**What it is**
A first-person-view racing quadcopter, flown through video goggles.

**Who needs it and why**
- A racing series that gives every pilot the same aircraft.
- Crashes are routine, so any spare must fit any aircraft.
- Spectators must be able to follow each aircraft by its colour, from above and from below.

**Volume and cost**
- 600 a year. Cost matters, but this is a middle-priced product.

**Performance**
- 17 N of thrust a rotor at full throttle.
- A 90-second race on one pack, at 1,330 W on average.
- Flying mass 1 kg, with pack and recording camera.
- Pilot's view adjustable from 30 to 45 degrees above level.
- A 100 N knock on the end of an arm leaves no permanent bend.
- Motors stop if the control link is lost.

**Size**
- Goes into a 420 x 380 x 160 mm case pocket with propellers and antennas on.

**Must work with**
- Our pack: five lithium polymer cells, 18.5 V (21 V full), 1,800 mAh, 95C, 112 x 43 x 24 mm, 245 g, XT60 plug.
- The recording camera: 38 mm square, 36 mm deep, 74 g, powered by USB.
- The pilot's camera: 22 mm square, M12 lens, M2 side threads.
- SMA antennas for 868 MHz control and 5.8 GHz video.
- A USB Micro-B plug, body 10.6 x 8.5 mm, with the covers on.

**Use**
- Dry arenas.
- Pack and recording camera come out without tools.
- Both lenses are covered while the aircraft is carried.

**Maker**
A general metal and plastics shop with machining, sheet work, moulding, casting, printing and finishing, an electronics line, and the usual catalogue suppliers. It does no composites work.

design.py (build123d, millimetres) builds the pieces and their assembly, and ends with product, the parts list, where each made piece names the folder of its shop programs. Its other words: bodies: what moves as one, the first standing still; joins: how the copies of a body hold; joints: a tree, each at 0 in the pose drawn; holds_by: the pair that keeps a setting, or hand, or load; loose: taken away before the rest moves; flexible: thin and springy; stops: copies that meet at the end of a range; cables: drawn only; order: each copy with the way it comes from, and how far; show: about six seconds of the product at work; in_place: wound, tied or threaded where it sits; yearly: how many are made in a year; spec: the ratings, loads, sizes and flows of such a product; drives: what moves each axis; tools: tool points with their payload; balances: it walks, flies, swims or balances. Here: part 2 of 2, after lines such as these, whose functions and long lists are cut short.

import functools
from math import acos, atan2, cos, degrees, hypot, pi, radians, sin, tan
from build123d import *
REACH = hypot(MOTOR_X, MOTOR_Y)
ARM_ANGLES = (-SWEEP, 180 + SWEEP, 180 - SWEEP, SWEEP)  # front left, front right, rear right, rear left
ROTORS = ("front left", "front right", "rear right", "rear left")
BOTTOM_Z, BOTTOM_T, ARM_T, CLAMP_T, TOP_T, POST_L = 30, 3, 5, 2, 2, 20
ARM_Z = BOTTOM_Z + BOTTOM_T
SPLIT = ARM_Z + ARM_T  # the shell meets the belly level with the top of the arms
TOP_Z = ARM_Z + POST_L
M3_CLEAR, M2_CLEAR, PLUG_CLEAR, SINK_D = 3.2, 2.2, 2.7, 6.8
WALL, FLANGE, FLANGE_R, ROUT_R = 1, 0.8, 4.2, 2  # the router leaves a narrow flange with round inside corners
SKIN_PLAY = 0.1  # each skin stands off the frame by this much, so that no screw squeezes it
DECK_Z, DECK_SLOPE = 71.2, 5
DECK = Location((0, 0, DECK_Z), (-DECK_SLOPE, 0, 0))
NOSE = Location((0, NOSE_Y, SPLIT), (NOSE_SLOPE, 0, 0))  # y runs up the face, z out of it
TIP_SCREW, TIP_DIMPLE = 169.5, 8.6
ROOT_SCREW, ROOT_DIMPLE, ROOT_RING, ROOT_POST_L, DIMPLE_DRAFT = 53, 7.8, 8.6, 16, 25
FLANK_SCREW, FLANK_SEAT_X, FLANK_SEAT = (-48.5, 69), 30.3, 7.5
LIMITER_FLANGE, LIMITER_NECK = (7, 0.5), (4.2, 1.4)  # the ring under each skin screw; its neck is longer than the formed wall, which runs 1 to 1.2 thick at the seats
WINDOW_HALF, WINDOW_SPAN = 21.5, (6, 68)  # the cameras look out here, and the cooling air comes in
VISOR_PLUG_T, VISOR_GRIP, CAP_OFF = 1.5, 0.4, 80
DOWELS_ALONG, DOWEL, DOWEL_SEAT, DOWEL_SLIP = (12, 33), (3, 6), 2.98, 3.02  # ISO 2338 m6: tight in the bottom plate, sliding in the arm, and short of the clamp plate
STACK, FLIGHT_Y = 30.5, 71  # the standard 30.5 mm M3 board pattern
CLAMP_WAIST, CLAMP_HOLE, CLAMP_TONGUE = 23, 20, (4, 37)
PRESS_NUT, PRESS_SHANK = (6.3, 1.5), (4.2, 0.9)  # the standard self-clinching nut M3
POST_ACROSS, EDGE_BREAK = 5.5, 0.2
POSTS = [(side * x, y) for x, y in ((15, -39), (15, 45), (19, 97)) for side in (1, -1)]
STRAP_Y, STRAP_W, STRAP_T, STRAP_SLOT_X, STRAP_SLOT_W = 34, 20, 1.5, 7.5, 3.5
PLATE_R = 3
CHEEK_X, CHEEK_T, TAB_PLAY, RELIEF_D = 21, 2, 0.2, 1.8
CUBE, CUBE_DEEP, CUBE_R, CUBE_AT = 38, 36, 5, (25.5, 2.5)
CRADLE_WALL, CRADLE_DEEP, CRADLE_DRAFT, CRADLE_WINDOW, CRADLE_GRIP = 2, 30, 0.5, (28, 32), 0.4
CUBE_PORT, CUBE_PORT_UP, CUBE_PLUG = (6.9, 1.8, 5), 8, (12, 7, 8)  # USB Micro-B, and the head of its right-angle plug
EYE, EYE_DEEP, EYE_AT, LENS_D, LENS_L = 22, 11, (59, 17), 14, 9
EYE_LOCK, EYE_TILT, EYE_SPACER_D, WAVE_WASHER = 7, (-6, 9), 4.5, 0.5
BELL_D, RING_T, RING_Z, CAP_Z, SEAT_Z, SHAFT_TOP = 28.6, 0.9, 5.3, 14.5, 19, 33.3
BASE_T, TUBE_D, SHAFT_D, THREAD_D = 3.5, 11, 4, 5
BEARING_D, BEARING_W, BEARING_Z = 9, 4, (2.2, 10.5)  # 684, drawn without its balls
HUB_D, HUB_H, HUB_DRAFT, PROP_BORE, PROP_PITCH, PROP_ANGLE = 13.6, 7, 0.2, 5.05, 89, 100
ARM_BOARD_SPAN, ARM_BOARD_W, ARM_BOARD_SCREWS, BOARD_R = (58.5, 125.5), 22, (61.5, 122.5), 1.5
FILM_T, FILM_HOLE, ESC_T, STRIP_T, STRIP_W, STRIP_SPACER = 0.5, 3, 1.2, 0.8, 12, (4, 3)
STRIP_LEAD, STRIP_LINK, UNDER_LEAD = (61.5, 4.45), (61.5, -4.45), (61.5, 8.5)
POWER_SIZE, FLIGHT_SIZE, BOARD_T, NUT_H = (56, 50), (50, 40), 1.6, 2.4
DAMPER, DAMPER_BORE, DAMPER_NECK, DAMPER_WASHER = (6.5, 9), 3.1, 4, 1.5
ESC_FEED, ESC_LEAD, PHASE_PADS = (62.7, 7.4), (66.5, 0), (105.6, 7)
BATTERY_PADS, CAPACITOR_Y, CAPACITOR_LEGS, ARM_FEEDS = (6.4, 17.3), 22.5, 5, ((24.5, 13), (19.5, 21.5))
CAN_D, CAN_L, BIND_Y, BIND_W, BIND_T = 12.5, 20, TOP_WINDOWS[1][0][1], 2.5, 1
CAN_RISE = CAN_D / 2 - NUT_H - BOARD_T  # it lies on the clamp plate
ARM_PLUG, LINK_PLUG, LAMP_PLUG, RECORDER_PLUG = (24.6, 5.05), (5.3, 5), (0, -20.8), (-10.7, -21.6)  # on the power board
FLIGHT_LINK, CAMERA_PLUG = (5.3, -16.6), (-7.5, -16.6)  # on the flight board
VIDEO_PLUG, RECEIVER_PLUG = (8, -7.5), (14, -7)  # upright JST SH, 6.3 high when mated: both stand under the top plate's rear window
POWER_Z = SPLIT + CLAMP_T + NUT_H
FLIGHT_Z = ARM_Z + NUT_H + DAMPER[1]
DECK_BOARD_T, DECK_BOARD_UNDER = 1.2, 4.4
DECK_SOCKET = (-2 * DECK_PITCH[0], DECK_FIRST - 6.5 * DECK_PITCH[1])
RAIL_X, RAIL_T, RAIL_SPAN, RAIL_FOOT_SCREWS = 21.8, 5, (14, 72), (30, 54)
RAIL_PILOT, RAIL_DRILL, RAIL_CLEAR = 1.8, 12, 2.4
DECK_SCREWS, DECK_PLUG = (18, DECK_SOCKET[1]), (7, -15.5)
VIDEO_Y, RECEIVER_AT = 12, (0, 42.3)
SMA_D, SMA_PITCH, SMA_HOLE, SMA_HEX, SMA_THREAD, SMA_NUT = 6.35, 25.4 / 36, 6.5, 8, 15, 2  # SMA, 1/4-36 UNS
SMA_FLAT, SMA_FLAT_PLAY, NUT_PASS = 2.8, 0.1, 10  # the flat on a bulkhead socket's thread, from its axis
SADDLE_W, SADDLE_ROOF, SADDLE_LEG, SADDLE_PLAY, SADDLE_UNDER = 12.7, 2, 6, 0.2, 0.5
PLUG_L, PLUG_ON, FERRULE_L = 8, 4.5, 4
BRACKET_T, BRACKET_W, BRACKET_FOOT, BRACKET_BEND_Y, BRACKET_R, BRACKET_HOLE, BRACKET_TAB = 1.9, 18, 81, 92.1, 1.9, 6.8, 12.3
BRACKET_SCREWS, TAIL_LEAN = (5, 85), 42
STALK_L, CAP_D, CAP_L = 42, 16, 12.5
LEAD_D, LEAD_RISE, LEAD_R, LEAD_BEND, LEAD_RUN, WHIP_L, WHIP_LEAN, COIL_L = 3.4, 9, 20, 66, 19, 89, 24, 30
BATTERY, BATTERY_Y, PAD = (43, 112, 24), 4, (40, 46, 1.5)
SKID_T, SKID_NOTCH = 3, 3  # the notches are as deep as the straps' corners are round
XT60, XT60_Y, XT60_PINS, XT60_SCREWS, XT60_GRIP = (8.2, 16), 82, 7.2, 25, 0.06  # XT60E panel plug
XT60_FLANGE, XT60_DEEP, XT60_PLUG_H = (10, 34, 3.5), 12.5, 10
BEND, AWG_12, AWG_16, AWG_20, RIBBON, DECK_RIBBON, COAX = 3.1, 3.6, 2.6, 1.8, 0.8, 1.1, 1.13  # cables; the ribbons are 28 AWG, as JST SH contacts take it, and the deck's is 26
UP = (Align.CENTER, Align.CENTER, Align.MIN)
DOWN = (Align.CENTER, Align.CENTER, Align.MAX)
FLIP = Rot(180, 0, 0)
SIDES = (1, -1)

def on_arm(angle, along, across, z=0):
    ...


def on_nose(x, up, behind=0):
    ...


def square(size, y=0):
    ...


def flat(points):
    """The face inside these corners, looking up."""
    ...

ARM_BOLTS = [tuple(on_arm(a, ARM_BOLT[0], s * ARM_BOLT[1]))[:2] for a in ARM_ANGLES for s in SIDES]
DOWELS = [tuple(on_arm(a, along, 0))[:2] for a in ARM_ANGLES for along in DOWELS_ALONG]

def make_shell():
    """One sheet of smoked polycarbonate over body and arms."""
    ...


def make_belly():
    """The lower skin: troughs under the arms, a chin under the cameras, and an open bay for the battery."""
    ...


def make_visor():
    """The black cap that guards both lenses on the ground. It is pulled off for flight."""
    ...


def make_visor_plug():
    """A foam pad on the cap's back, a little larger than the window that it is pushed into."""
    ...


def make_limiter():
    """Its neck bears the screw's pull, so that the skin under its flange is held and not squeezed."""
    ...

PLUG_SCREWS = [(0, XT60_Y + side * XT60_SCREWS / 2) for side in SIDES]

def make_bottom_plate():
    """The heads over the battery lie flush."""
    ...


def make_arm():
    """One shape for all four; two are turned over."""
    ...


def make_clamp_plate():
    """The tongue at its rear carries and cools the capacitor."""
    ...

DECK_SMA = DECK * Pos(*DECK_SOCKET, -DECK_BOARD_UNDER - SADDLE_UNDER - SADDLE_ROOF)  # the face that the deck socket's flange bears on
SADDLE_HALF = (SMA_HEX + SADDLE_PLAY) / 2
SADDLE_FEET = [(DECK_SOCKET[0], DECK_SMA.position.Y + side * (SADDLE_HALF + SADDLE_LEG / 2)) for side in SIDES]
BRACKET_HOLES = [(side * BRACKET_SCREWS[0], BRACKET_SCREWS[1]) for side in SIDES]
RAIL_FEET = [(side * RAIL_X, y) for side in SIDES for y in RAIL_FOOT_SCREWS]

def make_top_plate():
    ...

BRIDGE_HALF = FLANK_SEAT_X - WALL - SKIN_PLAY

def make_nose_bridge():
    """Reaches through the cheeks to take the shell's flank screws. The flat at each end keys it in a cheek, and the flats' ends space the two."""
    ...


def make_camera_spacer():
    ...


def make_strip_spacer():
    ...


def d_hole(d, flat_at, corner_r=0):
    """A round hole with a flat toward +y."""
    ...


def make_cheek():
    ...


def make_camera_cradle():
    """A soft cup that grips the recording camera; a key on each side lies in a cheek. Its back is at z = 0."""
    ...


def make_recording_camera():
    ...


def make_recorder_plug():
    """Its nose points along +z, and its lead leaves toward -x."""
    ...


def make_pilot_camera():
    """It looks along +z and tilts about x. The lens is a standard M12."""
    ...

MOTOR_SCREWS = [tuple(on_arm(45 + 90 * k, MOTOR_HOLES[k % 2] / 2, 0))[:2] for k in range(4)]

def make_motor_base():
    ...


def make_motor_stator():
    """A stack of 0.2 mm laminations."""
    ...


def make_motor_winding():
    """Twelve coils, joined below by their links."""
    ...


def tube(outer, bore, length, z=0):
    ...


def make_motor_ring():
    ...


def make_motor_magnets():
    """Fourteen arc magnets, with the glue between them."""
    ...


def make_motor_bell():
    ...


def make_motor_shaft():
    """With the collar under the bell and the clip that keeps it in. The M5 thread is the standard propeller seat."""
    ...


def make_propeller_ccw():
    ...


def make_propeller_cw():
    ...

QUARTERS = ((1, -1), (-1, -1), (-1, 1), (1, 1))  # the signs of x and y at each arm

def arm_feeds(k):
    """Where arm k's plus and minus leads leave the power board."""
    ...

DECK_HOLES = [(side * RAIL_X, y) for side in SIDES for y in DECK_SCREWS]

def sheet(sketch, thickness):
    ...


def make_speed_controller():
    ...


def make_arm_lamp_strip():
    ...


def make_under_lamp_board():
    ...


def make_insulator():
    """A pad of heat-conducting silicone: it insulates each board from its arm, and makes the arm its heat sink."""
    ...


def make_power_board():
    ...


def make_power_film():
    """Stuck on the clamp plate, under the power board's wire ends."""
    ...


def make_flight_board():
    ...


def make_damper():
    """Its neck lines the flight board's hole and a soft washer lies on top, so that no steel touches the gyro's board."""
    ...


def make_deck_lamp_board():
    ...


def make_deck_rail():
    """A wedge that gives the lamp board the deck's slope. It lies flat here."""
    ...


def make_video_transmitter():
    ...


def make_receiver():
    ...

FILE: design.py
def make_capacitor():
    """It lies along +y from its bent legs, which end at z = 0 on the power board."""
    with BuildPart() as can:
        with Locations(Pos(0, 4, CAN_RISE) * Rot(-90, 0, 0)):
            Cylinder(CAN_D / 2, CAN_L, align=UP)
        with GridLocations(CAPACITOR_LEGS, 0, 2, 1):
            Box(0.8, 0.8, CAN_RISE + 0.4, align=UP)
            with Locations((0, 2, CAN_RISE)):
                Box(0.8, 4.8, 0.8)
    return can.part


def make_cable_tie():
    """Binds the capacitor to the clamp plate's tongue, so that it doesn't shake on its legs."""
    can, half, under = CAN_D / 2, CLAMP_TONGUE[0], CAN_D / 2 + CLAMP_T
    turn = acos(can / hypot(half, under)) - atan2(under, half)
    x, z = can * cos(turn), can * sin(turn)
    with BuildSketch() as bundle:
        with BuildLine():
            Polyline((-x, z), (-half, -under), (half, -under), (x, z))
            ThreePointArc((x, z), (0, can), (-x, z))
        make_face()
    with BuildPart() as tie:
        with BuildSketch(Plane.XZ):
            add(bundle.sketch)
            offset(amount=BIND_T)
            add(bundle.sketch, mode=Mode.SUBTRACT)
        extrude(amount=BIND_W / 2, both=True)
        with Locations((0, 0, can + BIND_T / 4)):
            Box(4.5, 4.5, 3.5, align=UP)
    return tie.part


# ======== Antennas
TAIL_TAB = Pos(0, BRACKET_BEND_Y, -BRACKET_R) * Rot(-TAIL_LEAN, 0, 0) * Pos(0, 0, BRACKET_R)  # the underside of the bracket's tab


def bracket_foot():
    with BuildSketch() as foot:
        with Locations((0, (BRACKET_FOOT + BRACKET_BEND_Y) / 2)):
            Rectangle(BRACKET_W, BRACKET_BEND_Y - BRACKET_FOOT)
        fillet(foot.vertices().group_by(Axis.Y)[0], 2)
        with Locations(BRACKET_HOLES):
            Circle(RAIL_CLEAR / 2, mode=Mode.SUBTRACT)
    return foot.sketch


def bracket_tab():
    with BuildSketch() as tab:
        Rectangle(BRACKET_W, BRACKET_TAB, align=(Align.CENTER, Align.MIN))
        fillet(tab.vertices().group_by(Axis.Y)[-1], 5)
        add(Pos(0, BRACKET_HOLE) * Rot(0, 0, 180) * d_hole(SMA_HOLE, SMA_FLAT + SMA_FLAT_PLAY), mode=Mode.SUBTRACT)
    return tab.sketch


def make_antenna_bracket():
    with BuildPart() as bracket:
        extrude(bracket_foot(), BRACKET_T)
        revolve(bracket.faces().sort_by(Axis.Y)[-1], Axis((0, BRACKET_BEND_Y, -BRACKET_R), (-1, 0, 0)), TAIL_LEAN)
        extrude(TAIL_TAB * bracket_tab(), BRACKET_T)
    return bracket.part


def saddle_sketch():
    """In (y, height above the top plate), from the deck socket's axis. The roof has the deck's slope."""
    slope, outer = tan(radians(DECK_SLOPE)), SADDLE_HALF + SADDLE_LEG
    under = lambda y: (y, DECK_SMA.position.Z - TOP_Z - TOP_T - y * slope)
    over = lambda y: (y, under(y)[1] + SADDLE_ROOF / cos(radians(DECK_SLOPE)))
    foot = lambda y: (y - under(y)[1] * slope, 0)
    with BuildSketch() as saddle:
        add(flat([(-outer, 0), foot(-SADDLE_HALF), under(-SADDLE_HALF), under(SADDLE_HALF), foot(SADDLE_HALF), (outer, 0), over(outer), over(-outer)]))
        fillet(saddle.vertices().sort_by(Axis.Y)[-2:], 1)
    return saddle.sketch


SADDLE_BORE = Pos(0, DECK_SMA.position.Z - TOP_Z - TOP_T, SADDLE_W / 2) * Rot(0, 0, -DECK_SLOPE) * Rot(-90, 0, 0)
SADDLE_TAPS = [(y - DECK_SMA.position.Y, 0, SADDLE_W / 2) for x, y in SADDLE_FEET]


def make_antenna_saddle():
    """Carries the control antenna on the top plate; its legs keep the socket's hexagon from turning. It lies flat here."""
    with BuildPart() as saddle:
        extrude(saddle_sketch(), SADDLE_W)
        with Locations(SADDLE_BORE):
            Hole(SMA_HOLE / 2)
        with Locations([Pos(at) * Rot(90, 0, 0) for at in SADDLE_TAPS]):
            Hole(3 / 2)
    return saddle.part


def hexagon(across):
    with BuildSketch() as section:
        RegularPolygon(across / 2, 6, major_radius=False)
    return section.sketch


def make_antenna_socket():
    """A bulkhead socket; its flange ends at z = 0."""
    with BuildPart() as socket:
        extrude(hexagon(SMA_HEX), -2)
        Cylinder(SMA_D / 2, SMA_THREAD, align=UP)
        with Locations((0, -SMA_FLAT)):
            Box(SMA_D, 1, SMA_THREAD, align=(Align.CENTER, Align.MAX, Align.MIN), mode=Mode.SUBTRACT)
        Cylinder(3 / 2, 5, align=DOWN)
    return socket.part


def antenna_plug():
    with BuildPart() as plug:
        extrude(hexagon(SMA_HEX), PLUG_L - 1)
        Cylinder(3.6, PLUG_L, align=UP)
        Cylinder(2.2, PLUG_L + FERRULE_L, align=UP)
        Cylinder(SMA_D / 2, PLUG_ON, align=UP, mode=Mode.SUBTRACT)
    return plug.part


def make_video_stalk():
    with BuildPart() as stalk:
        with Locations((0, 0, PLUG_L + FERRULE_L)):
            Cylinder(3.8 / 2, STALK_L, align=UP)
    return stalk.part


def make_video_cap():
    with BuildPart() as cap:
        with Locations((0, 0, PLUG_L + FERRULE_L + STALK_L)):
            Cylinder(CAP_D / 2, CAP_L, align=UP)
        fillet(cap.edges().filter_by(GeomType.CIRCLE), 1.2)
    return cap.part


def make_control_dipole():
    """A bent lead, and across its end a whip and a coiled leg."""
    start = PLUG_L + FERRULE_L
    with BuildLine() as path:
        rise = Line((0, start), (0, start + LEAD_RISE))
        bend = JernArc(rise @ 1, rise % 1, LEAD_R, -LEAD_BEND)
        run = PolarLine(bend @ 1, LEAD_RUN, 90 - LEAD_BEND)
    feed = Pos((run @ 1).X, 0, (run @ 1).Y) * Rot(WHIP_LEAN - 90, 0, 0)
    turns = [p for k in range(7) for p in ((2.3, -7 - 3 * k), (3, -7.8 - 3 * k), (3, -8.6 - 3 * k), (2.3, -9.4 - 3 * k))]
    section = flat([(0, WHIP_L), (1.3, WHIP_L - 0.6), (1.3, WHIP_L - 4), (0.8, WHIP_L - 5), (0.8, 28), (1.5, 26), (1.5, 8), (2.8, 5), (2.8, -5), *turns, (2.3, -COIL_L), (0, -COIL_L)])
    with BuildPart() as dipole:
        with BuildSketch(Plane.XY.offset(start)):
            Circle(LEAD_D / 2)
        sweep(path=Plane.XZ * path.wire())
        add(feed * Solid.revolve(Plane.XZ * section, 360, Axis.Z))
    return dipole.part


# ======== Supply
def make_battery():
    with BuildPart() as battery:
        Box(*BATTERY, align=UP)
        fillet(battery.edges(), 3)
    return battery.part


def pad_sketch():
    with BuildSketch() as pad:
        RectangleRounded(*PAD[:2], PLATE_R)
    return pad.sketch


def make_battery_pad():
    return sheet(pad_sketch(), PAD[2])


def skid_sketch():
    with BuildSketch() as plate:
        with Locations((0, BATTERY_Y)):
            RectangleRounded(*BATTERY[:2], PLATE_R)
        with Locations([(a * BATTERY[0] / 2, b * STRAP_Y) for a in SIDES for b in SIDES]):
            RectangleRounded(2 * SKID_NOTCH, STRAP_W + 2 * ROUT_R, ROUT_R, mode=Mode.SUBTRACT)
    return plate.sketch


def make_skid_plate():
    """Guards the battery's underside. The straps hold it, and its notches keep it from sliding out."""
    return sheet(skid_sketch(), SKID_T)


def make_battery_strap():
    """Round the battery and its skid plate, and up through two slots over the bottom plate."""
    half, top, slot = BATTERY[0] / 2, STRAP_T + SKID_T + BATTERY[2], STRAP_SLOT_X - STRAP_SLOT_W / 2
    with BuildPart() as strap:
        with BuildSketch(Plane.XZ):
            for grow, mode in ((STRAP_T, Mode.ADD), (0, Mode.SUBTRACT)):
                with Locations((0, STRAP_T + (BATTERY[2] + SKID_T) / 2)):
                    RectangleRounded(2 * (half + grow), BATTERY[2] + SKID_T + 2 * grow, 3 + grow, mode=mode)
                with Locations((0, top - 1)):
                    Rectangle(2 * (slot + grow), ARM_Z + grow - top + 1, align=(Align.CENTER, Align.MIN), mode=mode)
        extrude(amount=STRAP_W / 2, both=True)
    return strap.part


def make_power_inlet():
    """Its flange lies under z = 0 and its mouth looks down. The contacts and the keyed corner aren't drawn"""
    with BuildPart() as inlet:
        with BuildSketch():
            SlotOverall(XT60_FLANGE[1], XT60_FLANGE[0], rotation=90)
        extrude(amount=-XT60_FLANGE[2])
        with BuildSketch(Plane.XY.offset(-XT60_DEEP)):
            RectangleRounded(*XT60, 1.8)
        extrude(amount=XT60_DEEP + BOTTOM_T)
        with Locations((0, 0, -XT60_DEEP)):
            Box(XT60[0] - 2.4, XT60[1] - 2.4, 7.5, align=UP, mode=Mode.SUBTRACT)
        with GridLocations(0, XT60_PINS, 1, 2):
            Cylinder(2.1, BOTTOM_T + 4.5, align=UP)
        with GridLocations(0, XT60_SCREWS, 1, 2):
            Hole(2.5 / 2)
    return inlet.part


def make_battery_plug():
    with BuildPart() as plug:
        with BuildSketch():
            RectangleRounded(*XT60, 1.8)
        extrude(amount=-XT60_PLUG_H)
        Box(XT60[0] - 2.4 + XT60_GRIP, XT60[1] - 2.4 + XT60_GRIP, 7.5, align=UP)
    return plug.part


# ======== Fasteners
def screw(d, length, head, key):
    """head: its outline (radius, z) from the rim up. key: the hex key's size, or None for a cross recess."""
    top = head[-1][1]
    with BuildPart() as piece:
        with BuildSketch(Plane.XZ):
            add(flat([(0, -length), (d * 0.39, -length), (d / 2, -length + d * 0.12), (d / 2, head[0][1]), *(p for p in head if p != (d / 2, head[0][1])), (0, top)]))
        revolve(axis=Axis.Z)
        if key:
            extrude(Pos(0, 0, top) * hexagon(key), -1, mode=Mode.SUBTRACT)
        else:
            with Locations((0, 0, top)):
                Box(2, 0.5, 0.9, align=DOWN, mode=Mode.SUBTRACT)
                Box(0.5, 2, 0.9, align=DOWN, mode=Mode.SUBTRACT)
    return piece.part


def button_screw(length, d=3):
    return screw(d, length, [(r * d / 3 - (d < 3) * 0.03, z * d / 3) for r, z in ((2.85, 0), (2.85, 0.25), (2.6, 0.66), (2, 1.2), (1.3, 1.65))], 2 if d == 3 else 1.5)


def sunk_screw(length):
    return screw(3, length, [(1.5, -1.86), (3.36, 0)], 2)


def cap_screw(length):
    return screw(2, length, [(1.9, 0), (1.9, 1.8), (1.75, 2)], 1.5)


def pan_screw(length):
    return screw(2, length, [(2, 0), (2, 0.7), (1.2, 1.6)], None)


def tapping_screw(length):
    return screw(2.2, length, [(2.1, 0), (2.1, 1.05), (1.4, 1.83)], None)


def nut(d, across, height, collar=0):
    with BuildPart() as piece:
        extrude(hexagon(across), height)
        if collar:
            with Locations((0, 0, height)):
                Cone(across * 0.47, across * 0.4, collar, align=UP)
        Hole(d / 2)
    return piece.part


def make_press_nut():
    with BuildPart() as piece:
        Cylinder(PRESS_NUT[0] / 2, PRESS_NUT[1], align=UP)
        Cylinder(PRESS_SHANK[0] / 2, PRESS_SHANK[1], align=DOWN)
        Hole(3 / 2)
    return piece.part


def make_dowel():
    with BuildPart() as pin:
        Cylinder(DOWEL[0] / 2, DOWEL[1], align=UP)
        chamfer(pin.edges().filter_by(GeomType.CIRCLE), 0.3)
    return pin.part


def make_propeller_nut():
    with BuildPart() as piece:
        with BuildSketch(Plane.XZ):
            add(flat([(0, 0), (5.9, 0), (5.9, 1), (4, 1.8), (3.9, 5), (3.7, 6), (3.1, 6.7), (0, 6.7)]))
        revolve(axis=Axis.Z)
        extrude(hexagon(8), 4.7)
        Hole(THREAD_D / 2)
    return piece.part


# ======== Where things are
ARMS = [Rot(0, 0, angle) for angle in ARM_ANGLES]
MOTORS = [arm * Pos(REACH, 0, SPLIT) for arm in ARMS]
PROPS = [Pos(motor.position) * Pos(0, 0, SEAT_Z) * Rot(0, 0, PROP_ANGLE) for motor in MOTORS]
ESC_Z = SPLIT + FILM_T
STRIP_Z = ESC_Z + ESC_T + STRIP_SPACER[1]
UNDER_Z = ARM_Z - FILM_T
TOP_FACE = TOP_Z + TOP_T
DECK_BOARD = DECK * Pos(0, 0, -DECK_BOARD_UNDER)
TAIL_SMA = Pos(0, 0, TOP_FACE) * TAIL_TAB * Pos(0, BRACKET_HOLE)
ON_SOCKET = Pos(0, 0, SMA_THREAD - PLUG_ON)
CRADLE = NOSE * Pos(0, CUBE_AT[0], -CUBE_AT[1] - CUBE_DEEP - CRADLE_WALL)
CAMERA = NOSE * Pos(0, EYE_AT[0], -EYE_AT[1])
CAMERA_SCREWS = [CAMERA * Pos(0, y) * Rot(0, side * 90, 0) for side, y in ((1, 0), (1, EYE_LOCK), (-1, 0))]  # two pivots, and the lock on the left
CUBE_BACK = CRADLE * Pos(0, CUBE_PORT_UP, CRADLE_WALL)
INLET = Pos(0, XT60_Y, BOTTOM_Z)
UPRIGHT = Location(Plane.YZ)
SHELL, BELLY = Pos(0, 0, SKIN_PLAY), Pos(0, 0, -SKIN_PLAY)


def across(at, x, side):
    """On the line across the aircraft through at = (y, z): x out on that side, looking outward."""
    return Pos(side * x, *at) * Rot(0, side * 90, 0)


# Where the skins' limiters bear on the frame, looking outward
BELLY_ROOTS, BELLY_TIPS = ([at * Pos(along, 0, ARM_Z) * FLIP for at in ARMS] for along in (ROOT_SCREW, TIP_SCREW))
SHELL_ROOTS, SHELL_TIPS = ([at * Pos(along, 0, z) for at in ARMS] for along, z in ((ROOT_SCREW, SPLIT + ROOT_POST_L), (TIP_SCREW, SPLIT)))
SHELL_FLANKS = [across(FLANK_SCREW, BRIDGE_HALF, side) for side in SIDES]
ON_LIMITER = Pos(0, 0, LIMITER_NECK[1] + LIMITER_FLANGE[1])


if __name__ == "__main__":
    arm, cheek, rail, film, plug, socket = make_arm(), make_cheek(), make_deck_rail(), make_insulator(), antenna_plug(), make_antenna_socket()
    frame_post, root_post, camera_spacer, strip_spacer, strap = nut(3, POST_ACROSS, POST_L), nut(3, POST_ACROSS, ROOT_POST_L), make_camera_spacer(), make_strip_spacer(), make_battery_strap()
    base, stator, winding, ring, magnets, bell, shaft = (make() for make in (make_motor_base, make_motor_stator, make_motor_winding, make_motor_ring, make_motor_magnets, make_motor_bell, make_motor_shaft))
    outer_race, inner_race = tube(BEARING_D, 7.4, BEARING_W), tube(5.6, SHAFT_D, BEARING_W)
    damper, damper_washer = make_damper(), tube(DAMPER[0], DAMPER_BORE, DAMPER_WASHER)
    clockwise, anticlockwise, propeller_nut = make_propeller_cw(), make_propeller_ccw(), make_propeller_nut()
    controller, strip, under_board = make_speed_controller(), make_arm_lamp_strip(), make_under_lamp_board()
    button_6, button_8, button_10, button_14 = (button_screw(n) for n in (6, 8, 10, 14))
    sunk_12, sunk_20, sunk_22 = (sunk_screw(n) for n in (12, 20, 22))
    inlet_screw, board_screw, bracket_screw, tilt_screw, rail_screw = button_screw(6, 2.5), pan_screw(14), pan_screw(8), cap_screw(16), tapping_screw(6.5)
    press_nut, plain_nut, lock_nut, small_nut, small_lock_nut = make_press_nut(), nut(3, 5.5, NUT_H), nut(3, 5.5, NUT_H, 1.6), nut(2, 4, 1.6), nut(2, 4, 1.6, 0.6)
    socket_nut, tilt_washer, limiter, dowel = nut(SMA_D, SMA_HEX, SMA_NUT), tube(5, M2_CLEAR, WAVE_WASHER), make_limiter(), make_dowel()
    assembly = Compound(children=[
        Pos(0, 0, BOTTOM_Z) * make_bottom_plate(),  # Bottom plate-1
        *[Pos(x, y, BOTTOM_Z) * dowel for x, y in DOWELS],  # Dowel
        *[at * (Pos(0, 0, SPLIT) * FLIP if k % 2 == 0 else Pos(0, 0, ARM_Z)) * arm for k, at in enumerate(ARMS)],  # Arm
        Pos(0, 0, SPLIT) * make_clamp_plate(),  # Clamp plate-1
        *[Pos(x, y, SPLIT + CLAMP_T) * press_nut for x, y in ARM_BOLTS],  # Press nut
        *[Pos(x, y, BOTTOM_Z) * FLIP * sunk_12 for x, y in ARM_BOLTS],  # Arm bolt
        *[Pos(x, y, BOTTOM_Z) * FLIP * sunk_20 for x, y in square(STACK)],  # Stack screw
        *[Pos(x, y, BOTTOM_Z) * FLIP * sunk_22 for x, y in square(STACK, FLIGHT_Y)],  # Flight board screw
        *[Pos(x, y, z) * plain_nut for at, z in ((0, SPLIT + CLAMP_T), (FLIGHT_Y, ARM_Z)) for x, y in square(STACK, at)],  # Stack nut
        *[Pos(x, y, ARM_Z) * Rot(0, 0, 90) * frame_post for x, y in POSTS],  # Frame post
        *[Pos(x, y, BOTTOM_Z) * FLIP * sunk_12 for x, y in POSTS],  # Post foot screw
        Pos(0, 0, TOP_Z) * make_top_plate(),  # Top plate-1
        *[Pos(x, y, TOP_FACE) * button_8 for x, y in POSTS],  # Post head screw
        *[at * base for at in MOTORS],  # Motor base
        *[at * stator for at in MOTORS],  # Motor stator
        *[at * winding for at in MOTORS],  # Motor winding
        *[at * Pos(0, 0, z) * outer_race for at in MOTORS for z in BEARING_Z],  # Bearing outer ring
        *[at * Pos(0, 0, z) * inner_race for at in MOTORS for z in BEARING_Z],  # Bearing inner ring
        *[at * shaft for at in MOTORS],  # Motor shaft
        *[at * bell for at in MOTORS],  # Motor bell
        *[at * ring for at in MOTORS],  # Motor ring
        *[at * magnets for at in MOTORS],  # Motor magnets
        *[at * Pos(x, y, -ARM_T) * FLIP * button_8 for at in MOTORS for x, y in MOTOR_SCREWS],  # Motor screw
        *[at * clockwise for at in PROPS[0::2]],  # Propeller CW
        *[at * anticlockwise for at in PROPS[1::2]],  # Propeller CCW
        *[at * Pos(0, 0, HUB_H) * propeller_nut for at in PROPS],  # Propeller nut
        *[at * Pos(0, 0, z) * film for z in (SPLIT, UNDER_Z) for at in ARMS],  # Insulator
        *[at * Pos(0, 0, ESC_Z) * controller for at in ARMS],  # Speed controller
        *[at * Pos(along, 0, ESC_Z + ESC_T) * strip_spacer for at in ARMS for along in ARM_BOARD_SCREWS],  # Strip spacer
        *[at * Pos(0, 0, STRIP_Z) * strip for at in ARMS],  # Arm lamp strip
        *[at * Pos(0, 0, UNDER_Z) * FLIP * under_board for at in ARMS],  # Under lamp board
        *[at * Pos(along, 0, STRIP_Z + STRIP_T) * board_screw for at in ARMS for along in ARM_BOARD_SCREWS],  # Board screw
        *[at * Pos(along, 0, UNDER_Z - STRIP_T) * FLIP * small_nut for at in ARMS for along in ARM_BOARD_SCREWS],  # Board nut
        Pos(0, 0, SPLIT + CLAMP_T) * make_power_film(),  # Power film-1
        Pos(0, 0, POWER_Z) * make_power_board(),  # Power board-1
        Pos(0, CAPACITOR_Y, POWER_Z + BOARD_T) * make_capacitor(),  # Capacitor-1
        Pos(0, BIND_Y, POWER_Z + BOARD_T + CAN_RISE) * make_cable_tie(),  # Cable tie-1
        *[Pos(x, y, ARM_Z + NUT_H) * damper for x, y in square(STACK, FLIGHT_Y)],  # Damper
        Pos(0, FLIGHT_Y, FLIGHT_Z) * make_flight_board(),  # Flight board-1
        *[Pos(x, y, FLIGHT_Z + BOARD_T) * damper_washer for x, y in square(STACK, FLIGHT_Y)],  # Damper washer
        *[Pos(x, y, z + BOARD_T) * lock_nut for at, z in ((0, POWER_Z), (FLIGHT_Y, FLIGHT_Z + DAMPER_WASHER)) for x, y in square(STACK, at)],  # Stack lock nut
        INLET * make_power_inlet(),  # Power inlet-1
        *[Pos(x, y, ARM_Z) * inlet_screw for x, y in PLUG_SCREWS],  # Inlet screw
        *[Pos(x, 0, 0) * UPRIGHT * cheek for x in (CHEEK_X, -CHEEK_X - CHEEK_T)],  # Cheek
        Pos(-BRIDGE_HALF, *FLANK_SCREW) * UPRIGHT * make_nose_bridge(),  # Nose bridge-1
        CRADLE * make_camera_cradle(),  # Camera cradle-1
        CRADLE * Pos(0, 0, CRADLE_WALL) * make_recording_camera(),  # Recording camera-1
        CUBE_BACK * make_recorder_plug(),  # Recorder plug-1
        CAMERA * make_pilot_camera(),  # Pilot camera-1
        *[at * Pos(0, 0, EYE / 2) * camera_spacer for at in CAMERA_SCREWS],  # Camera spacer
        *[at * Pos(0, 0, CHEEK_X + CHEEK_T) * tilt_washer for at in CAMERA_SCREWS],  # Tilt washer
        *[at * Pos(0, 0, CHEEK_X + CHEEK_T + WAVE_WASHER) * tilt_screw for at in CAMERA_SCREWS],  # Tilt screw
        Pos(0, VIDEO_Y, TOP_FACE) * make_video_transmitter(),  # Video transmitter-1
        *[Pos(x, y, TOP_Z) * FLIP * button_10 for x, y in square(STACK, VIDEO_Y)],  # Transmitter screw
        *[Pos(x, y, TOP_FACE + 2.2) * lock_nut for x, y in square(STACK, VIDEO_Y)],  # Transmitter nut
        Pos(*RECEIVER_AT, TOP_FACE) * make_receiver(),  # Receiver-1
        *[Pos(side * RAIL_X - RAIL_T / 2, 0, TOP_FACE) * UPRIGHT * rail for side in SIDES],  # Deck rail
        *[Pos(x, y, TOP_Z) * FLIP * rail_screw for x, y in RAIL_FEET],  # Rail screw
        DECK_BOARD * make_deck_lamp_board(),  # Deck lamp board-1
        *[DECK_BOARD * Pos(x, y, DECK_BOARD_T) * rail_screw for x, y in DECK_HOLES],  # Deck screw
        Pos(0, 0, TOP_FACE) * make_antenna_bracket(),  # Antenna bracket-1
        *[Pos(x, y, TOP_FACE + BRACKET_T) * bracket_screw for x, y in BRACKET_HOLES],  # Bracket screw
        *[Pos(x, y, TOP_Z) * FLIP * small_lock_nut for x, y in BRACKET_HOLES],  # Bracket nut
        Pos(DECK_SOCKET[0] - SADDLE_W / 2, DECK_SMA.position.Y, TOP_FACE) * UPRIGHT * make_antenna_saddle(),  # Antenna saddle-1
        *[Pos(x, y, TOP_Z) * FLIP * button_6 for x, y in SADDLE_FEET],  # Saddle screw
        *[at * socket for at in (DECK_SMA, TAIL_SMA)],  # Antenna socket
        *[at * Pos(0, 0, t) * socket_nut for at, t in ((DECK_SMA, SADDLE_ROOF), (TAIL_SMA, BRACKET_T))],  # Socket nut
        DECK_SMA * ON_SOCKET * plug,  # Control antenna plug-1
        DECK_SMA * ON_SOCKET * make_control_dipole(),  # Control dipole-1
        TAIL_SMA * ON_SOCKET * plug,  # Video antenna plug-1
        TAIL_SMA * ON_SOCKET * make_video_stalk(),  # Video antenna stalk-1
        TAIL_SMA * ON_SOCKET * make_video_cap(),  # Video antenna cap-1
        *[at * Pos(ROOT_SCREW, 0, SPLIT) * root_post for at in ARMS],  # Root post
        SHELL * make_shell(),  # Shell-1
        SHELL * NOSE * make_visor(),  # Visor-1
        SHELL * NOSE * Pos(0, 0, -VISOR_PLUG_T) * make_visor_plug(),  # Visor plug-1
        BELLY * make_belly(),  # Belly-1
        *[at * limiter for at in BELLY_ROOTS + BELLY_TIPS + SHELL_ROOTS + SHELL_TIPS + SHELL_FLANKS],  # Limiter
        *[at * ON_LIMITER * button_14 for at in BELLY_ROOTS],  # Belly screw
        *[at * ON_LIMITER * button_8 for at in SHELL_ROOTS],  # Root screw
        *[at * ON_LIMITER * button_14 for at in SHELL_TIPS],  # Tip screw
        *[at * ON_LIMITER * lock_nut for at in BELLY_TIPS],  # Tip nut
        *[at * ON_LIMITER * button_8 for at in SHELL_FLANKS],  # Flank screw
        Pos(0, 0, BOTTOM_Z - PAD[2]) * make_battery_pad(),  # Battery pad-1
        Pos(0, BATTERY_Y, STRAP_T + SKID_T) * make_battery(),  # Battery-1
        Pos(0, 0, STRAP_T) * make_skid_plate(),  # Skid plate-1
        *[Pos(0, side * STRAP_Y) * strap for side in SIDES],  # Battery strap
        INLET * Pos(0, 0, -XT60_DEEP) * make_battery_plug(),  # Battery plug-1
    ])


# ======== The product
def copies(name, *numbers):
    return [f"{name}-{n}" for n in numbers]


def every(name, count):
    return copies(name, *range(1, count + 1))


def put(names, way, travel=130):
    return {"put": names, "from": list(way), "travel": travel}


def made(folder, material, finish):
    return {"folder": folder, "material": material, "finish": finish}


def thread(male, d, pitch, start, end):
    return {"male": male, "d": d, "pitch": pitch, "from": list(start), "to": list(end)}


def cable(d, finish, *corners, last="frame"):
    """A lead along these corners, each rounded to BEND diameters."""
    corners = [Vector(p) for p in corners]
    legs = [(b - a).normalized() for a, b in zip(corners, corners[1:])]
    through = [("frame", corners[0], legs[0])]
    for corner, a, b in zip(corners[1:], legs, legs[1:]):
        back = BEND * d * tan(radians(a.get_angle(b) / 2))
        through += [("frame", corner - a * back, a), ("frame", corner + b * back, b)]
    return {"d": d, "finish": finish, "through": [[body, list(p), list(way)] for body, p, way in (*through, (last, corners[-1], legs[-1]))]}


ABOVE, BELOW, LEFT, RIGHT = (0, 0, 1), (0, 0, -1), (1, 0, 0), (-1, 0, 0)
OUT_OF_NOSE, OUT_OF_DECK, OUT_OF_TAIL = (Plane(at).z_dir for at in (NOSE, DECK, TAIL_SMA))
# A knock of 100 N on an arm's tip is 235 MPa at most, against the 500 of 7075-T6. Full thrust bends the arm 0.5 mm, and it rings at about 125 Hz
STRONG_ALLOY, ALLOY = "aluminium 7075-T6", "aluminium 6061-T6"
SMOKE, BLACK, ANODISED = "#5c5c64 clear", "blackened steel", "black anodised"
MOTOR = "brushless outrunner motor 2306, 2000 rpm/V, 5 cells, 40 A 740 W"
PROPELLER = "propeller 6 x 3.5, two blades, glass-filled nylon, balanced, 5 mm bore"
VIDEO_ANTENNA, CONTROL_ANTENNA = "5.8 GHz circular polarised antenna, SMA plug", "868 MHz T dipole antenna, SMA plug"
SMA_INSIDE = [thread(False, SMA_D, SMA_PITCH, (0, 0, 0), (0, 0, PLUG_ON))]


def motor_parts(k):
    fixed = [f"Motor {part}-{k}" for part in ("base", "stator", "winding")] + copies("Bearing outer ring", 2 * k - 1, 2 * k)
    return fixed, [f"Motor {part}-{k}" for part in ("shaft", "bell", "ring", "magnets")] + copies("Bearing inner ring", 2 * k - 1, 2 * k)


PROPELLERS = ("Propeller CW-1", "Propeller CCW-1", "Propeller CW-2", "Propeller CCW-2")
POLES = ((1, "red rubber"), (-1, "black rubber"))
POWER_FACE, FLIGHT_FACE, ESC_FACE, MOUTH, MOUTH_Z, SOLDER = POWER_Z + BOARD_T, FLIGHT_Z + BOARD_T, ESC_Z + ESC_T, 3, 1.5, 0.1


def battery_leads():
    """A slack loop from the pack, over the fingers' room and into its plug's rear end; and from the inlet, wide of the capacitor, to the power board."""
    (x, y), top, cup, low = BATTERY_PADS, POWER_FACE + AWG_12 / 2 + SOLDER, ARM_Z + 2.5, BOTTOM_Z - XT60_DEEP - XT60_PLUG_H + 2.5
    for side, finish in POLES:
        rear, pin = XT60_Y + XT60[1] / 2, XT60_Y + side * XT60_PINS / 2
        yield cable(AWG_12, finish, (side * 17.5, BATTERY_Y + BATTERY[1] / 2, 24.5), (side * 17.5, rear + 11.5, 28), (side * 1.9, rear + 11.5, low), (side * 1.9, rear, low))
        yield cable(AWG_12, finish, (side * 2.1, pin, cup), (side * 7, pin - 7, 36), (side * 8, 47, 38), (side * 12, 30, top), (side * x, y, top))

def arm_leads(k):
    """Supply, three motor phases, the two ribbons from the arm's plug, and the link from the lamp strip round the arm to the under board."""
    at, (left, rear) = lambda *p: on_arm(ARM_ANGLES[k], *p), QUARTERS[k]
    top, low, crotch = POWER_FACE + AWG_16 / 2 + SOLDER, ESC_FACE + AWG_16 / 2 + SOLDER, -left * rear
    for (side, finish), pad in zip(POLES, arm_feeds(k)):
        y = side * ESC_FEED[1]
        yield cable(AWG_16, finish, (*pad, top), at(44, y, top), at(55.5, y, low), at(ESC_FEED[0], y, low))
    for side, by_screw, in_motor in ((-1, -3.2, -1.8), (0, 3, 0), (1, 4.9, 1.8)):
        y, z = side * PHASE_PADS[1], ESC_FACE + AWG_20 / 2 + SOLDER
        yield cable(AWG_20, "black rubber", at(PHASE_PADS[0], y, z), at(109, y, z + 1), at(116, y, z + 1), at(120.5, by_screw, z + 0.8), at(124, by_screw, z + 0.7),
                    at(128.6, (by_screw + 3 * in_motor) / 4, SPLIT + 1.3), at(REACH - 8.6, in_motor, SPLIT + 4.4))
    plug = lambda way, out: (left * (ARM_PLUG[0] + MOUTH + out), rear * (ARM_PLUG[1] + way), POWER_FACE + MOUTH_Z)
    strip, under, signal = STRIP_Z + STRIP_T + RIBBON / 2 + SOLDER, UNDER_Z - STRIP_T - RIBBON / 2 - SOLDER, ESC_FACE + RIBBON / 2 + SOLDER
    yield cable(RIBBON, "black plastic", plug(1.5, 0), plug(1.5, 3), at(37, 8.5 * crotch, 47.8), at(48, STRIP_LEAD[1], 48), at(57, STRIP_LEAD[1], strip), at(*STRIP_LEAD, strip))
    yield cable(RIBBON, "black plastic", plug(-1.5, 0), plug(-1.5, 4), at(37.5, 10.5 * crotch, 49.2), at(47, 3.6, 49.4), at(57, 3.6, signal), at(63.5, 3.6, signal), at(*ESC_LEAD, signal))
    yield cable(RIBBON, "black plastic", at(*STRIP_LINK, strip), at(56.5, STRIP_LINK[1], strip), at(53.5, -11.2, strip), at(53.5, -11.2, under), at(UNDER_LEAD[0], -UNDER_LEAD[1], under))


def body_leads():
    low, high, overhead, over_receiver = POWER_FACE + MOUTH_Z, FLIGHT_FACE + MOUTH_Z, TOP_Z - 2.7, TOP_FACE + 4.9
    front, radio_x, radio_y = FLIGHT_Y + FLIGHT_LINK[1] - MOUTH, VIDEO_PLUG[0], FLIGHT_Y + VIDEO_PLUG[1]
    on = lambda at, *p: (at * Pos(*p)).position
    x, y = LINK_PLUG
    yield cable(RIBBON, "grey plastic", (x, y + MOUTH, low), (x, y + 6, low), (7, 17, overhead), (8, 42, overhead), (7.2, 48, high), (FLIGHT_LINK[0], front, high))
    x = CAMERA_PLUG[0]
    yield cable(RIBBON, "yellow plastic", (x, front, high), (x, 48, high), (x, 42, overhead), (x, -20, overhead), (-5, -32, 58), on(CAMERA, 0, -EYE_LOCK, -20), on(CAMERA, 0, -EYE_LOCK, -EYE_DEEP / 2 - 2), last="camera")
    x, y = LAMP_PLUG
    yield cable(DECK_RIBBON, "red plastic", (x, y - MOUTH, POWER_FACE + 1), (x, -30, POWER_FACE + 1), on(DECK_BOARD, DECK_PLUG[0], -29, DECK_BOARD_T + 1), on(DECK_BOARD, DECK_PLUG[0], DECK_PLUG[1] - MOUTH, DECK_BOARD_T + 1))
    (x, y), head = RECORDER_PLUG, on(CUBE_BACK, -CUBE_PLUG[0] / 2, 0, -CUBE_PLUG[2] / 2)
    yield cable(RIBBON, "black plastic", (x, y - MOUTH, low), (x, -42, low), (x, head.Y, head.Z), head)
    yield cable(RIBBON, "grey plastic", (radio_x, radio_y, FLIGHT_FACE + MOUTH), (radio_x, radio_y, over_receiver), (radio_x, VIDEO_Y + 14, over_receiver))
    x, y = RECEIVER_PLUG[0], FLIGHT_Y + RECEIVER_PLUG[1]
    yield cable(RIBBON, "grey plastic", (x, y, FLIGHT_FACE + MOUTH), (x, y, TOP_FACE + 2), (radio_x, RECEIVER_AT[1] + 6.5, TOP_FACE + 2))
    yield cable(COAX, "black plastic", on(DECK_SMA, 1.5, 0, -4), on(DECK_SMA, 16, 0, -4), (4.4, RECEIVER_AT[1] + 6.5, TOP_FACE + 2.5))
    yield cable(COAX, "black plastic", on(TAIL_SMA, 1.5, 0, -4), on(TAIL_SMA, 10, 0, -4), (10, 80, 50), (3, 62, over_receiver), (3, VIDEO_Y + 14, over_receiver))


product = {
    "name": "FPV racing quadcopter",
    "yearly": 600,
    "pieces": {
        "Shell": made("shell", "PC", SMOKE),
        "Belly": made("belly", "PC", "dark grey translucent plastic"),
        "Visor": made("visor", "PC", "#17181c plastic"),
        "Visor plug": made("visor_plug", "foam", "black foam"),
        "Bottom plate": made("bottom_plate", STRONG_ALLOY, ANODISED),
        "Arm": made("arm", STRONG_ALLOY, ANODISED),
        "Clamp plate": made("clamp_plate", ALLOY, ANODISED),
        "Top plate": made("top_plate", ALLOY, ANODISED),
        "Cheek": made("cheek", ALLOY, ANODISED),
        "Antenna saddle": made("antenna_saddle", ALLOY, ANODISED),
        "Nose bridge": made("nose_bridge", ALLOY, ANODISED),
        "Camera spacer": made("camera_spacer", ALLOY, ANODISED),
        "Strip spacer": made("strip_spacer", "acetal (POM)", "black plastic"),
        "Deck rail": made("deck_rail", "acetal (POM)", "black plastic"),
        "Antenna bracket": made("antenna_bracket", "aluminium 5052-H32", ANODISED),
        "Camera cradle": made("camera_cradle", "TPU", "black plastic"),
        "Insulator": made("insulator", "silicone", "dark grey rubber"),
        "Power film": made("power_film", "PET", "black plastic"),
        "Battery pad": made("battery_pad", "rubber EPDM", "black rubber"),
        "Skid plate": made("skid_plate", "PC", "black plastic"),
        "Power board": made("power_board", "FR4", "black plastic"),
        "Flight board": made("flight_board", "FR4", "black plastic"),
        "Speed controller": made("speed_controller", "FR4", "black plastic"),
        "Arm lamp strip": made("arm_lamp_strip", "FR4", "black plastic"),
        "Under lamp board": made("under_lamp_board", "FR4", "black plastic"),
        "Deck lamp board": made("deck_lamp_board", "FR4", "black plastic"),
        "Motor base": {"bought": MOTOR, "finish": "aluminium", "grams": 4.5, "threads": [thread(False, 3, 0.5, (x, y, 0), (x, y, BASE_T)) for x, y in MOTOR_SCREWS]},
        "Motor stator": {"bought": MOTOR, "finish": "blackened steel", "grams": 7.5},
        "Motor winding": {"bought": MOTOR, "finish": "copper", "grams": 5},
        "Bearing outer ring": {"bought": MOTOR, "finish": "steel", "grams": 0.6},
        "Bearing inner ring": {"bought": MOTOR, "finish": "steel", "grams": 0.3},
        "Motor shaft": {"bought": MOTOR, "finish": "steel", "grams": 2.5, "threads": [thread(True, THREAD_D, 0.8, (0, 0, SHAFT_TOP), (0, 0, SEAT_Z + 4))]},
        "Motor bell": {"bought": MOTOR, "finish": "aluminium", "grams": 3.5},
        "Motor ring": {"bought": MOTOR, "finish": "black paint", "grams": 5.2},
        "Motor magnets": {"bought": MOTOR, "finish": "nickel", "grams": 5},
        "Propeller CW": {"bought": f"{PROPELLER}, clockwise", "finish": "#55555c plastic", "material": "PA6-GF30", "grams": 4.4},
        "Propeller CCW": {"bought": f"{PROPELLER}, anticlockwise", "finish": "#55555c plastic", "material": "PA6-GF30", "grams": 4.4},
        "Propeller nut": {"bought": "flanged nylon-insert lock nut M5", "finish": BLACK, "material": "mild steel S235", "grams": 1.8, "threads": [thread(False, THREAD_D, 0.8, (0, 0, 0), (0, 0, 6.7))]},
        "Pilot camera": {"bought": "FPV camera 22 mm, M12 lens, 5 to 22 V 1 W", "finish": "black plastic", "grams": 9,
                         "threads": [thread(False, 2, 0.4, (side * EYE / 2, y, 0), (side * (EYE / 2 - 5), y, 0)) for side in SIDES for y in (0, EYE_LOCK)]},
        "Recording camera": {"bought": "cube action camera 38 mm, 5 V 2.5 W by USB, started and read out by radio", "finish": "dark grey plastic", "grams": 74},
        "Recorder plug": {"bought": "right-angle USB Micro-B plug on a two-core lead", "finish": "black plastic", "grams": 2},
        "Video transmitter": {"bought": "5.8 GHz video transmitter 36 x 36, 25 to 600 mW, 9 V 3 W", "finish": "dark grey plastic", "grams": 7},
        "Receiver": {"bought": "868 MHz control receiver, 5 V 0.5 W", "finish": "black plastic", "grams": 3},
        "Antenna socket": {"bought": "SMA right-angle bulkhead socket on a coaxial lead", "finish": "gold", "material": "brass C360", "grams": 4, "threads": [thread(True, SMA_D, SMA_PITCH, (0, 0, SMA_THREAD), (0, 0, 0))]},
        "Socket nut": {"bought": "SMA nut 1/4-36", "finish": "gold", "material": "brass C360", "grams": 0.4, "threads": [thread(False, SMA_D, SMA_PITCH, (0, 0, 0), (0, 0, SMA_NUT))]},
        "Control antenna plug": {"bought": CONTROL_ANTENNA, "finish": "gold", "grams": 3, "threads": SMA_INSIDE},
        "Control dipole": {"bought": CONTROL_ANTENNA, "finish": "black plastic", "grams": 6},
        "Video antenna plug": {"bought": VIDEO_ANTENNA, "finish": "gold", "grams": 3, "threads": SMA_INSIDE},
        "Video antenna stalk": {"bought": VIDEO_ANTENNA, "finish": "black plastic", "grams": 2.5},
        "Video antenna cap": {"bought": VIDEO_ANTENNA, "finish": "white plastic", "grams": 2.5},
        # A racing pack has no protection circuit. It is taken out and charged through its balance lead, which isn't drawn
        "Battery": {"bought": "lithium polymer battery pack 5S 18.5 V 1800 mAh 95C", "finish": "black plastic", "grams": 245},
        "Battery plug": {"bought": "XT60 plug, female, side entry, on the battery's leads", "finish": "yellow plastic", "grams": 5},
        "Power inlet": {"bought": "XT60E panel plug, male, 60 A, 180 A for 10 s", "finish": "yellow plastic", "grams": 6,
                        "threads": [thread(False, 2.5, 0.45, (0, side * XT60_SCREWS / 2, 0), (0, side * XT60_SCREWS / 2, -XT60_FLANGE[2])) for side in SIDES]},
        "Battery strap": {"bought": "hook-and-loop strap 20 x 180", "finish": "black fabric", "material": "fabric", "grams": 4, "flexible": True},
        "Capacitor": {"bought": "low-ESR capacitor 1000 uF 35 V, 12.5 x 20", "finish": "black plastic", "grams": 4},
        "Cable tie": {"bought": "cable tie 2.5 x 100, cut short", "finish": "black plastic", "material": "PA6", "grams": 0.2, "flexible": True},
        "Damper": {"bought": "silicone damping post M3, 6.5 x 9, with a neck for a 4 mm hole", "finish": "blue rubber", "material": "silicone", "grams": 0.3},
        "Damper washer": {"bought": "silicone washer M3, 6.5 x 1.5", "finish": "blue rubber", "material": "silicone", "grams": 0.05},
        **{name: {"bought": f"hexagon standoff M3 x {length}, tapped through", "finish": ANODISED, "material": ALLOY, "grams": grams, "threads": [thread(False, 3, 0.5, (0, 0, 0), (0, 0, length))]}
           for name, length, grams in (("Frame post", POST_L, 1.1), ("Root post", ROOT_POST_L, 0.9))},
        "Limiter": {"bought": "flanged compression limiter M3, neck 4.2 x 1.4", "finish": BLACK, "material": "mild steel S235", "grams": 0.2},
        "Press nut": {"bought": "CLINCH M3"},
        "Dowel": {"bought": "ISO2338 3x6"},
        "Stack nut": {"bought": "ISO4032 M3"},
        "Transmitter nut": {"bought": "ISO10511 M3"},  # on top, so that no screw's tip points at the power board
        "Stack lock nut": {"bought": "ISO10511 M3"},
        "Tip nut": {"bought": "ISO10511 M3"},
        "Board nut": {"bought": "ISO4032 M2"},
        "Bracket nut": {"bought": "ISO10511 M2"},
        "Tilt washer": {"bought": "DIN137 M2"},  # the pivots turn against these; the lock screw is slackened through the flank, the tilt is set through the window, and the screw drawn tight
        # The other screws that end in a plain nut or a metal thread, and the socket nuts, take a thread locker that is safe on polycarbonate; it isn't listed as a join
        **{name: {"bought": size, "finish": "stainless steel"} for name, size in (
            ("Arm bolt", "ISO10642 M3x12"), ("Stack screw", "ISO10642 M3x20"), ("Flight board screw", "ISO10642 M3x22"), ("Post foot screw", "ISO10642 M3x12"), ("Post head screw", "ISO7380 M3x8"),
            ("Motor screw", "ISO7380 M3x8"), ("Saddle screw", "ISO7380 M3x6"), ("Transmitter screw", "ISO7380 M3x10"), ("Belly screw", "ISO7380 M3x14"),
            ("Tip screw", "ISO7380 M3x14"), ("Root screw", "ISO7380 M3x8"), ("Flank screw", "ISO7380 M3x8"), ("Inlet screw", "ISO7380 M2.5x6"),
            ("Board screw", "ISO7045 M2x14"), ("Bracket screw", "ISO7045 M2x8"), ("Tilt screw", "ISO4762 M2x16"), ("Rail screw", "TAPPING 2.2x6.5"), ("Deck screw", "TAPPING 2.2x6.5"))},
    },
    "bodies": {
        "frame": [],
        **{f"{name} rotor": [*motor_parts(k)[1], PROPELLERS[k - 1], f"Propeller nut-{k}"] for k, name in enumerate(ROTORS, 1)},
        "camera": ["Pilot camera-1", *every("Camera spacer", 3), *every("Tilt washer", 3), *every("Tilt screw", 3)],
        "lens cap": ["Visor-1", "Visor plug-1"],
    },
    "joins": [
        *[[name, "Clamp plate-1", "press"] for name in every("Press nut", 8)], *[[name, "Bottom plate-1", "press"] for name in every("Dowel", 8)],
        ["Visor plug-1", "Visor-1", "glue"], ["Power film-1", "Clamp plate-1", "glue"], ["Battery pad-1", "Bottom plate-1", "glue"], ["Receiver-1", "Top plate-1", "glue"],  # double-sided tape
        ["Capacitor-1", "Power board-1", "solder"], ["Cable tie-1", "Capacitor-1", "tie"], ["Cable tie-1", "Clamp plate-1", "tie"], ["Recording camera-1", "Camera cradle-1", "press"],
        ["Battery plug-1", "Power inlet-1", "press"], ["Recorder plug-1", "Recording camera-1", "press"],  # it is the sprung contacts that grip, and a hand pulls each out
        *[[name, other, "tie"] for name in every("Battery strap", 2) for other in ("Battery-1", "Skid plate-1", "Bottom plate-1")],  # closed by hook and loop, whose overlap isn't drawn
    ],
    "joints": [
        *[{"name": name, "type": "hinge", "on": "frame", "moves": f"{name} rotor", "at": list(at.position), "axis": [0, 0, 1]} for name, at in zip(ROTORS, MOTORS)],
        {"name": "camera tilt", "type": "hinge", "on": "frame", "moves": "camera", "at": list(CAMERA.position), "axis": [-1, 0, 0], "range": list(EYE_TILT), "holds_by": ["Camera spacer-2", "Cheek-1"]},
        {"name": "lens cap", "type": "slide", "on": "frame", "moves": "lens cap", "at": list(on_nose(0, sum(WINDOW_SPAN) / 2)), "axis": list(OUT_OF_NOSE), "range": [0, CAP_OFF], "loose": True},
    ],
    "stops": [{"joint": "camera tilt", "at": end, "between": ["Tilt screw-2", "Cheek-1"]} for end in EYE_TILT],
    # 2000 rpm/V is 4.8 mN m an ampere, less 1.5 A of idle current: 25 A for good, and 40 A at full throttle.
    "drives": [{"joint": name, "by": [f"Motor stator-{k}", f"Motor magnets-{k}"], "rated": 0.11, "peak": 0.18, "speed": 29000 * 6} for k, name in enumerate(ROTORS, 1)],
    "tools": [{"on": "Camera cradle-1", "at": list(on_nose(0, CUBE_AT[0], CUBE_AT[1] + CUBE_DEEP / 2)), "payload_kg": 0.074}],
    "balances": True,  # it flies
    # Battery rail: the 5-cell pack, 18.5 V (21 V full), 72 A over a race and 160 A in bursts, by the XT60 and two 12 AWG leads to the power board. Pulling that plug isolates everything.
    #   As in all racers the plug runs above its lasting 30 A: the pack is empty after 90 s, which leaves some 0.5 kJ in the pair and warms it by about 45 K.
    #   As in all racers the motors' feeds have no fuse: the speed controllers measure their current, and the flight board warns the pilot of a low pack.
    #   Ripple and braking spikes: six ceramic capacitors on each speed controller, and the 1000 uF can and a 22 V surge diode on the power board.
    # Lamp rail: a 3 A fuse and the power board's converter, 5 V 5 A; the 209 lamps take 1.3 A in one colour, and the recording camera 0.5 A by a flat USB lead.
    #   Each branch has its own fuse: 1 A for the two arms of each side, 2.5 A for the deck, 1 A for the recording camera.
    # Video and logic rails, behind a 1 A fuse on the power board: the flight board's converters, 9 V 1.3 A (0.45 A taken) and 5 V 1.3 A, and its 3.3 V 0.6 A regulator.
    #   The 5 V rail takes its converter or the USB socket, each through a diode, so that USB never feeds the battery rail. Each speed controller makes its own 10 V and 3.3 V.
    # Each motor (40 A at most): three 20 AWG leads from the 50 A speed controller on its arm, which also brakes it and senses its place from the idle phase;
    #   that takes two 16 AWG leads from the power board, and a ribbon (throttle, current, ground) from the arm's plug.
    # Arm lamps: a ribbon (5 V, ground, data) from the plug's other three contacts to the strip, and a link from there to the under board. Deck lamps and lighting controller: the 6-way ribbon from the power board.
    # Gyro and accelerometer: on the flight board, which the 8-way ribbon joins to the power board. Pilot camera: 3-way ribbon to the flight board's overlay chip.
    # Video transmitter and receiver: a 5-way and a 4-way ribbon from the flight board, which can't be swapped, and a coaxial lead each to its socket. Loss of the link disarms all four motors.
    # Heat: each speed controller (5 W at 25 A) gives it to its arm, and the video transmitter (3 W) to the top plate. The deck's lamps make 3.4 W, 26 K in still air,
    #   and a thermistor dims them from 60 C. In flight air comes in by the nose window and the pods, and leaves by the battery bay.
    # Each ribbon is drawn as one round lead of its thickness, and without its plug on the boards
    "cables": [*battery_leads(), *(lead for k in range(len(ROTORS)) for lead in arm_leads(k)), *body_leads()],
    "order": [
        {"put": ["Bottom plate-1"]}, put(every("Dowel", 8), ABOVE),
        *[put([name], ABOVE) for name in every("Arm", 4)],
        {"group": "clamp", "steps": [{"put": ["Clamp plate-1"]}, put(every("Press nut", 8), ABOVE)]},
        put(["@clamp"], ABOVE),
        put(every("Arm bolt", 8), BELOW), put(every("Stack screw", 4), BELOW), put(every("Flight board screw", 4), BELOW), put(every("Stack nut", 8), ABOVE),
        put(["Power inlet-1"], BELOW), put(every("Inlet screw", 2), ABOVE),
        put(every("Frame post", 6), ABOVE), put(every("Post foot screw", 6), BELOW),
        put(["Battery pad-1"], BELOW), {"put": every("Battery strap", 2), "in_place": "threaded"},  # while both faces of the plate are free; they hang open until the pack is in
        *[put(sum(motor_parts(k), []), ABOVE) for k in range(1, 5)], put(every("Motor screw", 16), BELOW),
        put(every("Insulator", 4), ABOVE), put(every("Speed controller", 4), ABOVE), put(every("Strip spacer", 8), ABOVE), put(every("Arm lamp strip", 4), ABOVE),
        put(every("Board screw", 8), ABOVE), put(copies("Insulator", 5, 6, 7, 8), BELOW), put(every("Under lamp board", 4), BELOW), put(every("Board nut", 8), BELOW),
        put(["Power film-1"], ABOVE), put(["Power board-1"], ABOVE), put(["Capacitor-1"], ABOVE), {"put": ["Cable tie-1"], "in_place": "tied"},
        put(every("Damper", 4), ABOVE), put(["Flight board-1"], ABOVE), put(every("Damper washer", 4), ABOVE), put(every("Stack lock nut", 8), ABOVE),
        {"group": "nose", "steps": [
            {"put": ["Camera cradle-1"]}, put(["Recording camera-1"], OUT_OF_NOSE), put(["Recorder plug-1"], -OUT_OF_NOSE), put(["Cheek-2"], RIGHT), put(["Nose bridge-1"], LEFT), put(["Cheek-1"], LEFT),
            put(["Pilot camera-1"], OUT_OF_NOSE), put(every("Camera spacer", 3), OUT_OF_NOSE),
            *[put(copies(name, *numbers), way) for name in ("Tilt washer", "Tilt screw") for numbers, way in (((1, 2), LEFT), ((3,), RIGHT))]]},
        put(["@nose"], ABOVE),
        {"group": "saddle", "steps": [{"put": ["Antenna saddle-1"]}, put(["Antenna socket-1"], -OUT_OF_DECK), put(["Socket nut-1"], OUT_OF_DECK)]},
        {"group": "top", "steps": [
            {"put": ["Top plate-1"]}, put(every("Transmitter screw", 4), BELOW), put(["Video transmitter-1"], ABOVE), put(every("Transmitter nut", 4), ABOVE),
            put(every("Deck rail", 2), ABOVE), put(every("Rail screw", 4), BELOW), put(["Receiver-1"], ABOVE),
            put(["@saddle"], ABOVE), put(every("Saddle screw", 2), BELOW), put(["Antenna bracket-1"], ABOVE), put(every("Bracket screw", 2), ABOVE), put(every("Bracket nut", 2), BELOW),
            put(["Antenna socket-2"], -OUT_OF_TAIL), put(["Socket nut-2"], OUT_OF_TAIL)]},
        {"put": ["@top"], "path": [[0, 0, 4], [0, 10, 0], [0, 0, 120]]},
        put(every("Post head screw", 6), ABOVE),
        put(["Deck lamp board-1"], OUT_OF_DECK), put(every("Deck screw", 4), OUT_OF_DECK),
        put(["Belly-1"], BELOW), put(every("Limiter", 4), BELOW), put(every("Root post", 4), ABOVE), put(every("Belly screw", 4), BELOW),
        put(["Shell-1"], ABOVE), put(copies("Limiter", *range(9, 17)), ABOVE), put(every("Root screw", 4), ABOVE), put(every("Tip screw", 4), ABOVE),
        put(copies("Limiter", 5, 6, 7, 8), BELOW), put(every("Tip nut", 4), BELOW),
        put(["Limiter-17"], LEFT), put(["Flank screw-1"], LEFT), put(["Limiter-18"], RIGHT), put(["Flank screw-2"], RIGHT),
        {"group": "cap", "steps": [{"put": ["Visor-1"]}, put(["Visor plug-1"], -OUT_OF_NOSE)]}, put(["@cap"], OUT_OF_NOSE),
        put(["Control antenna plug-1", "Control dipole-1"], OUT_OF_DECK), put(["Video antenna plug-1", "Video antenna stalk-1", "Video antenna cap-1"], OUT_OF_TAIL),
        put(list(PROPELLERS), ABOVE), put(every("Propeller nut", 4), ABOVE),
        put(["Battery-1"], BELOW), put(["Skid plate-1"], BELOW), put(["Battery plug-1"], BELOW),
    ],
    "show": [
        {"move": {"lens cap": CAP_OFF}, "seconds": 0.6},
        {"light": True, "seconds": 0.5},
        {"move": {"camera tilt": EYE_TILT[1]}, "seconds": 0.8},
        {"move": {name: (-1) ** k * 360 for k, name in enumerate(ROTORS, 1)}, "seconds": 1.3},
        {"move": {name: (-1) ** k * 3600 for k, name in enumerate(ROTORS, 1)}, "seconds": 3, "steady": True},
    ],
    "spec": {"grams": 1000, "volts": 18.5, "watts": 1330, "run_hours": 0.025,  # the power is an estimate: a race of 90 seconds empties the pack
             "loads": [{"on": f"Motor base-{k}", "newtons": 17, "way": list(ABOVE), "at": list(at.position)} for k, at in enumerate(MOTORS, 1)]},
}
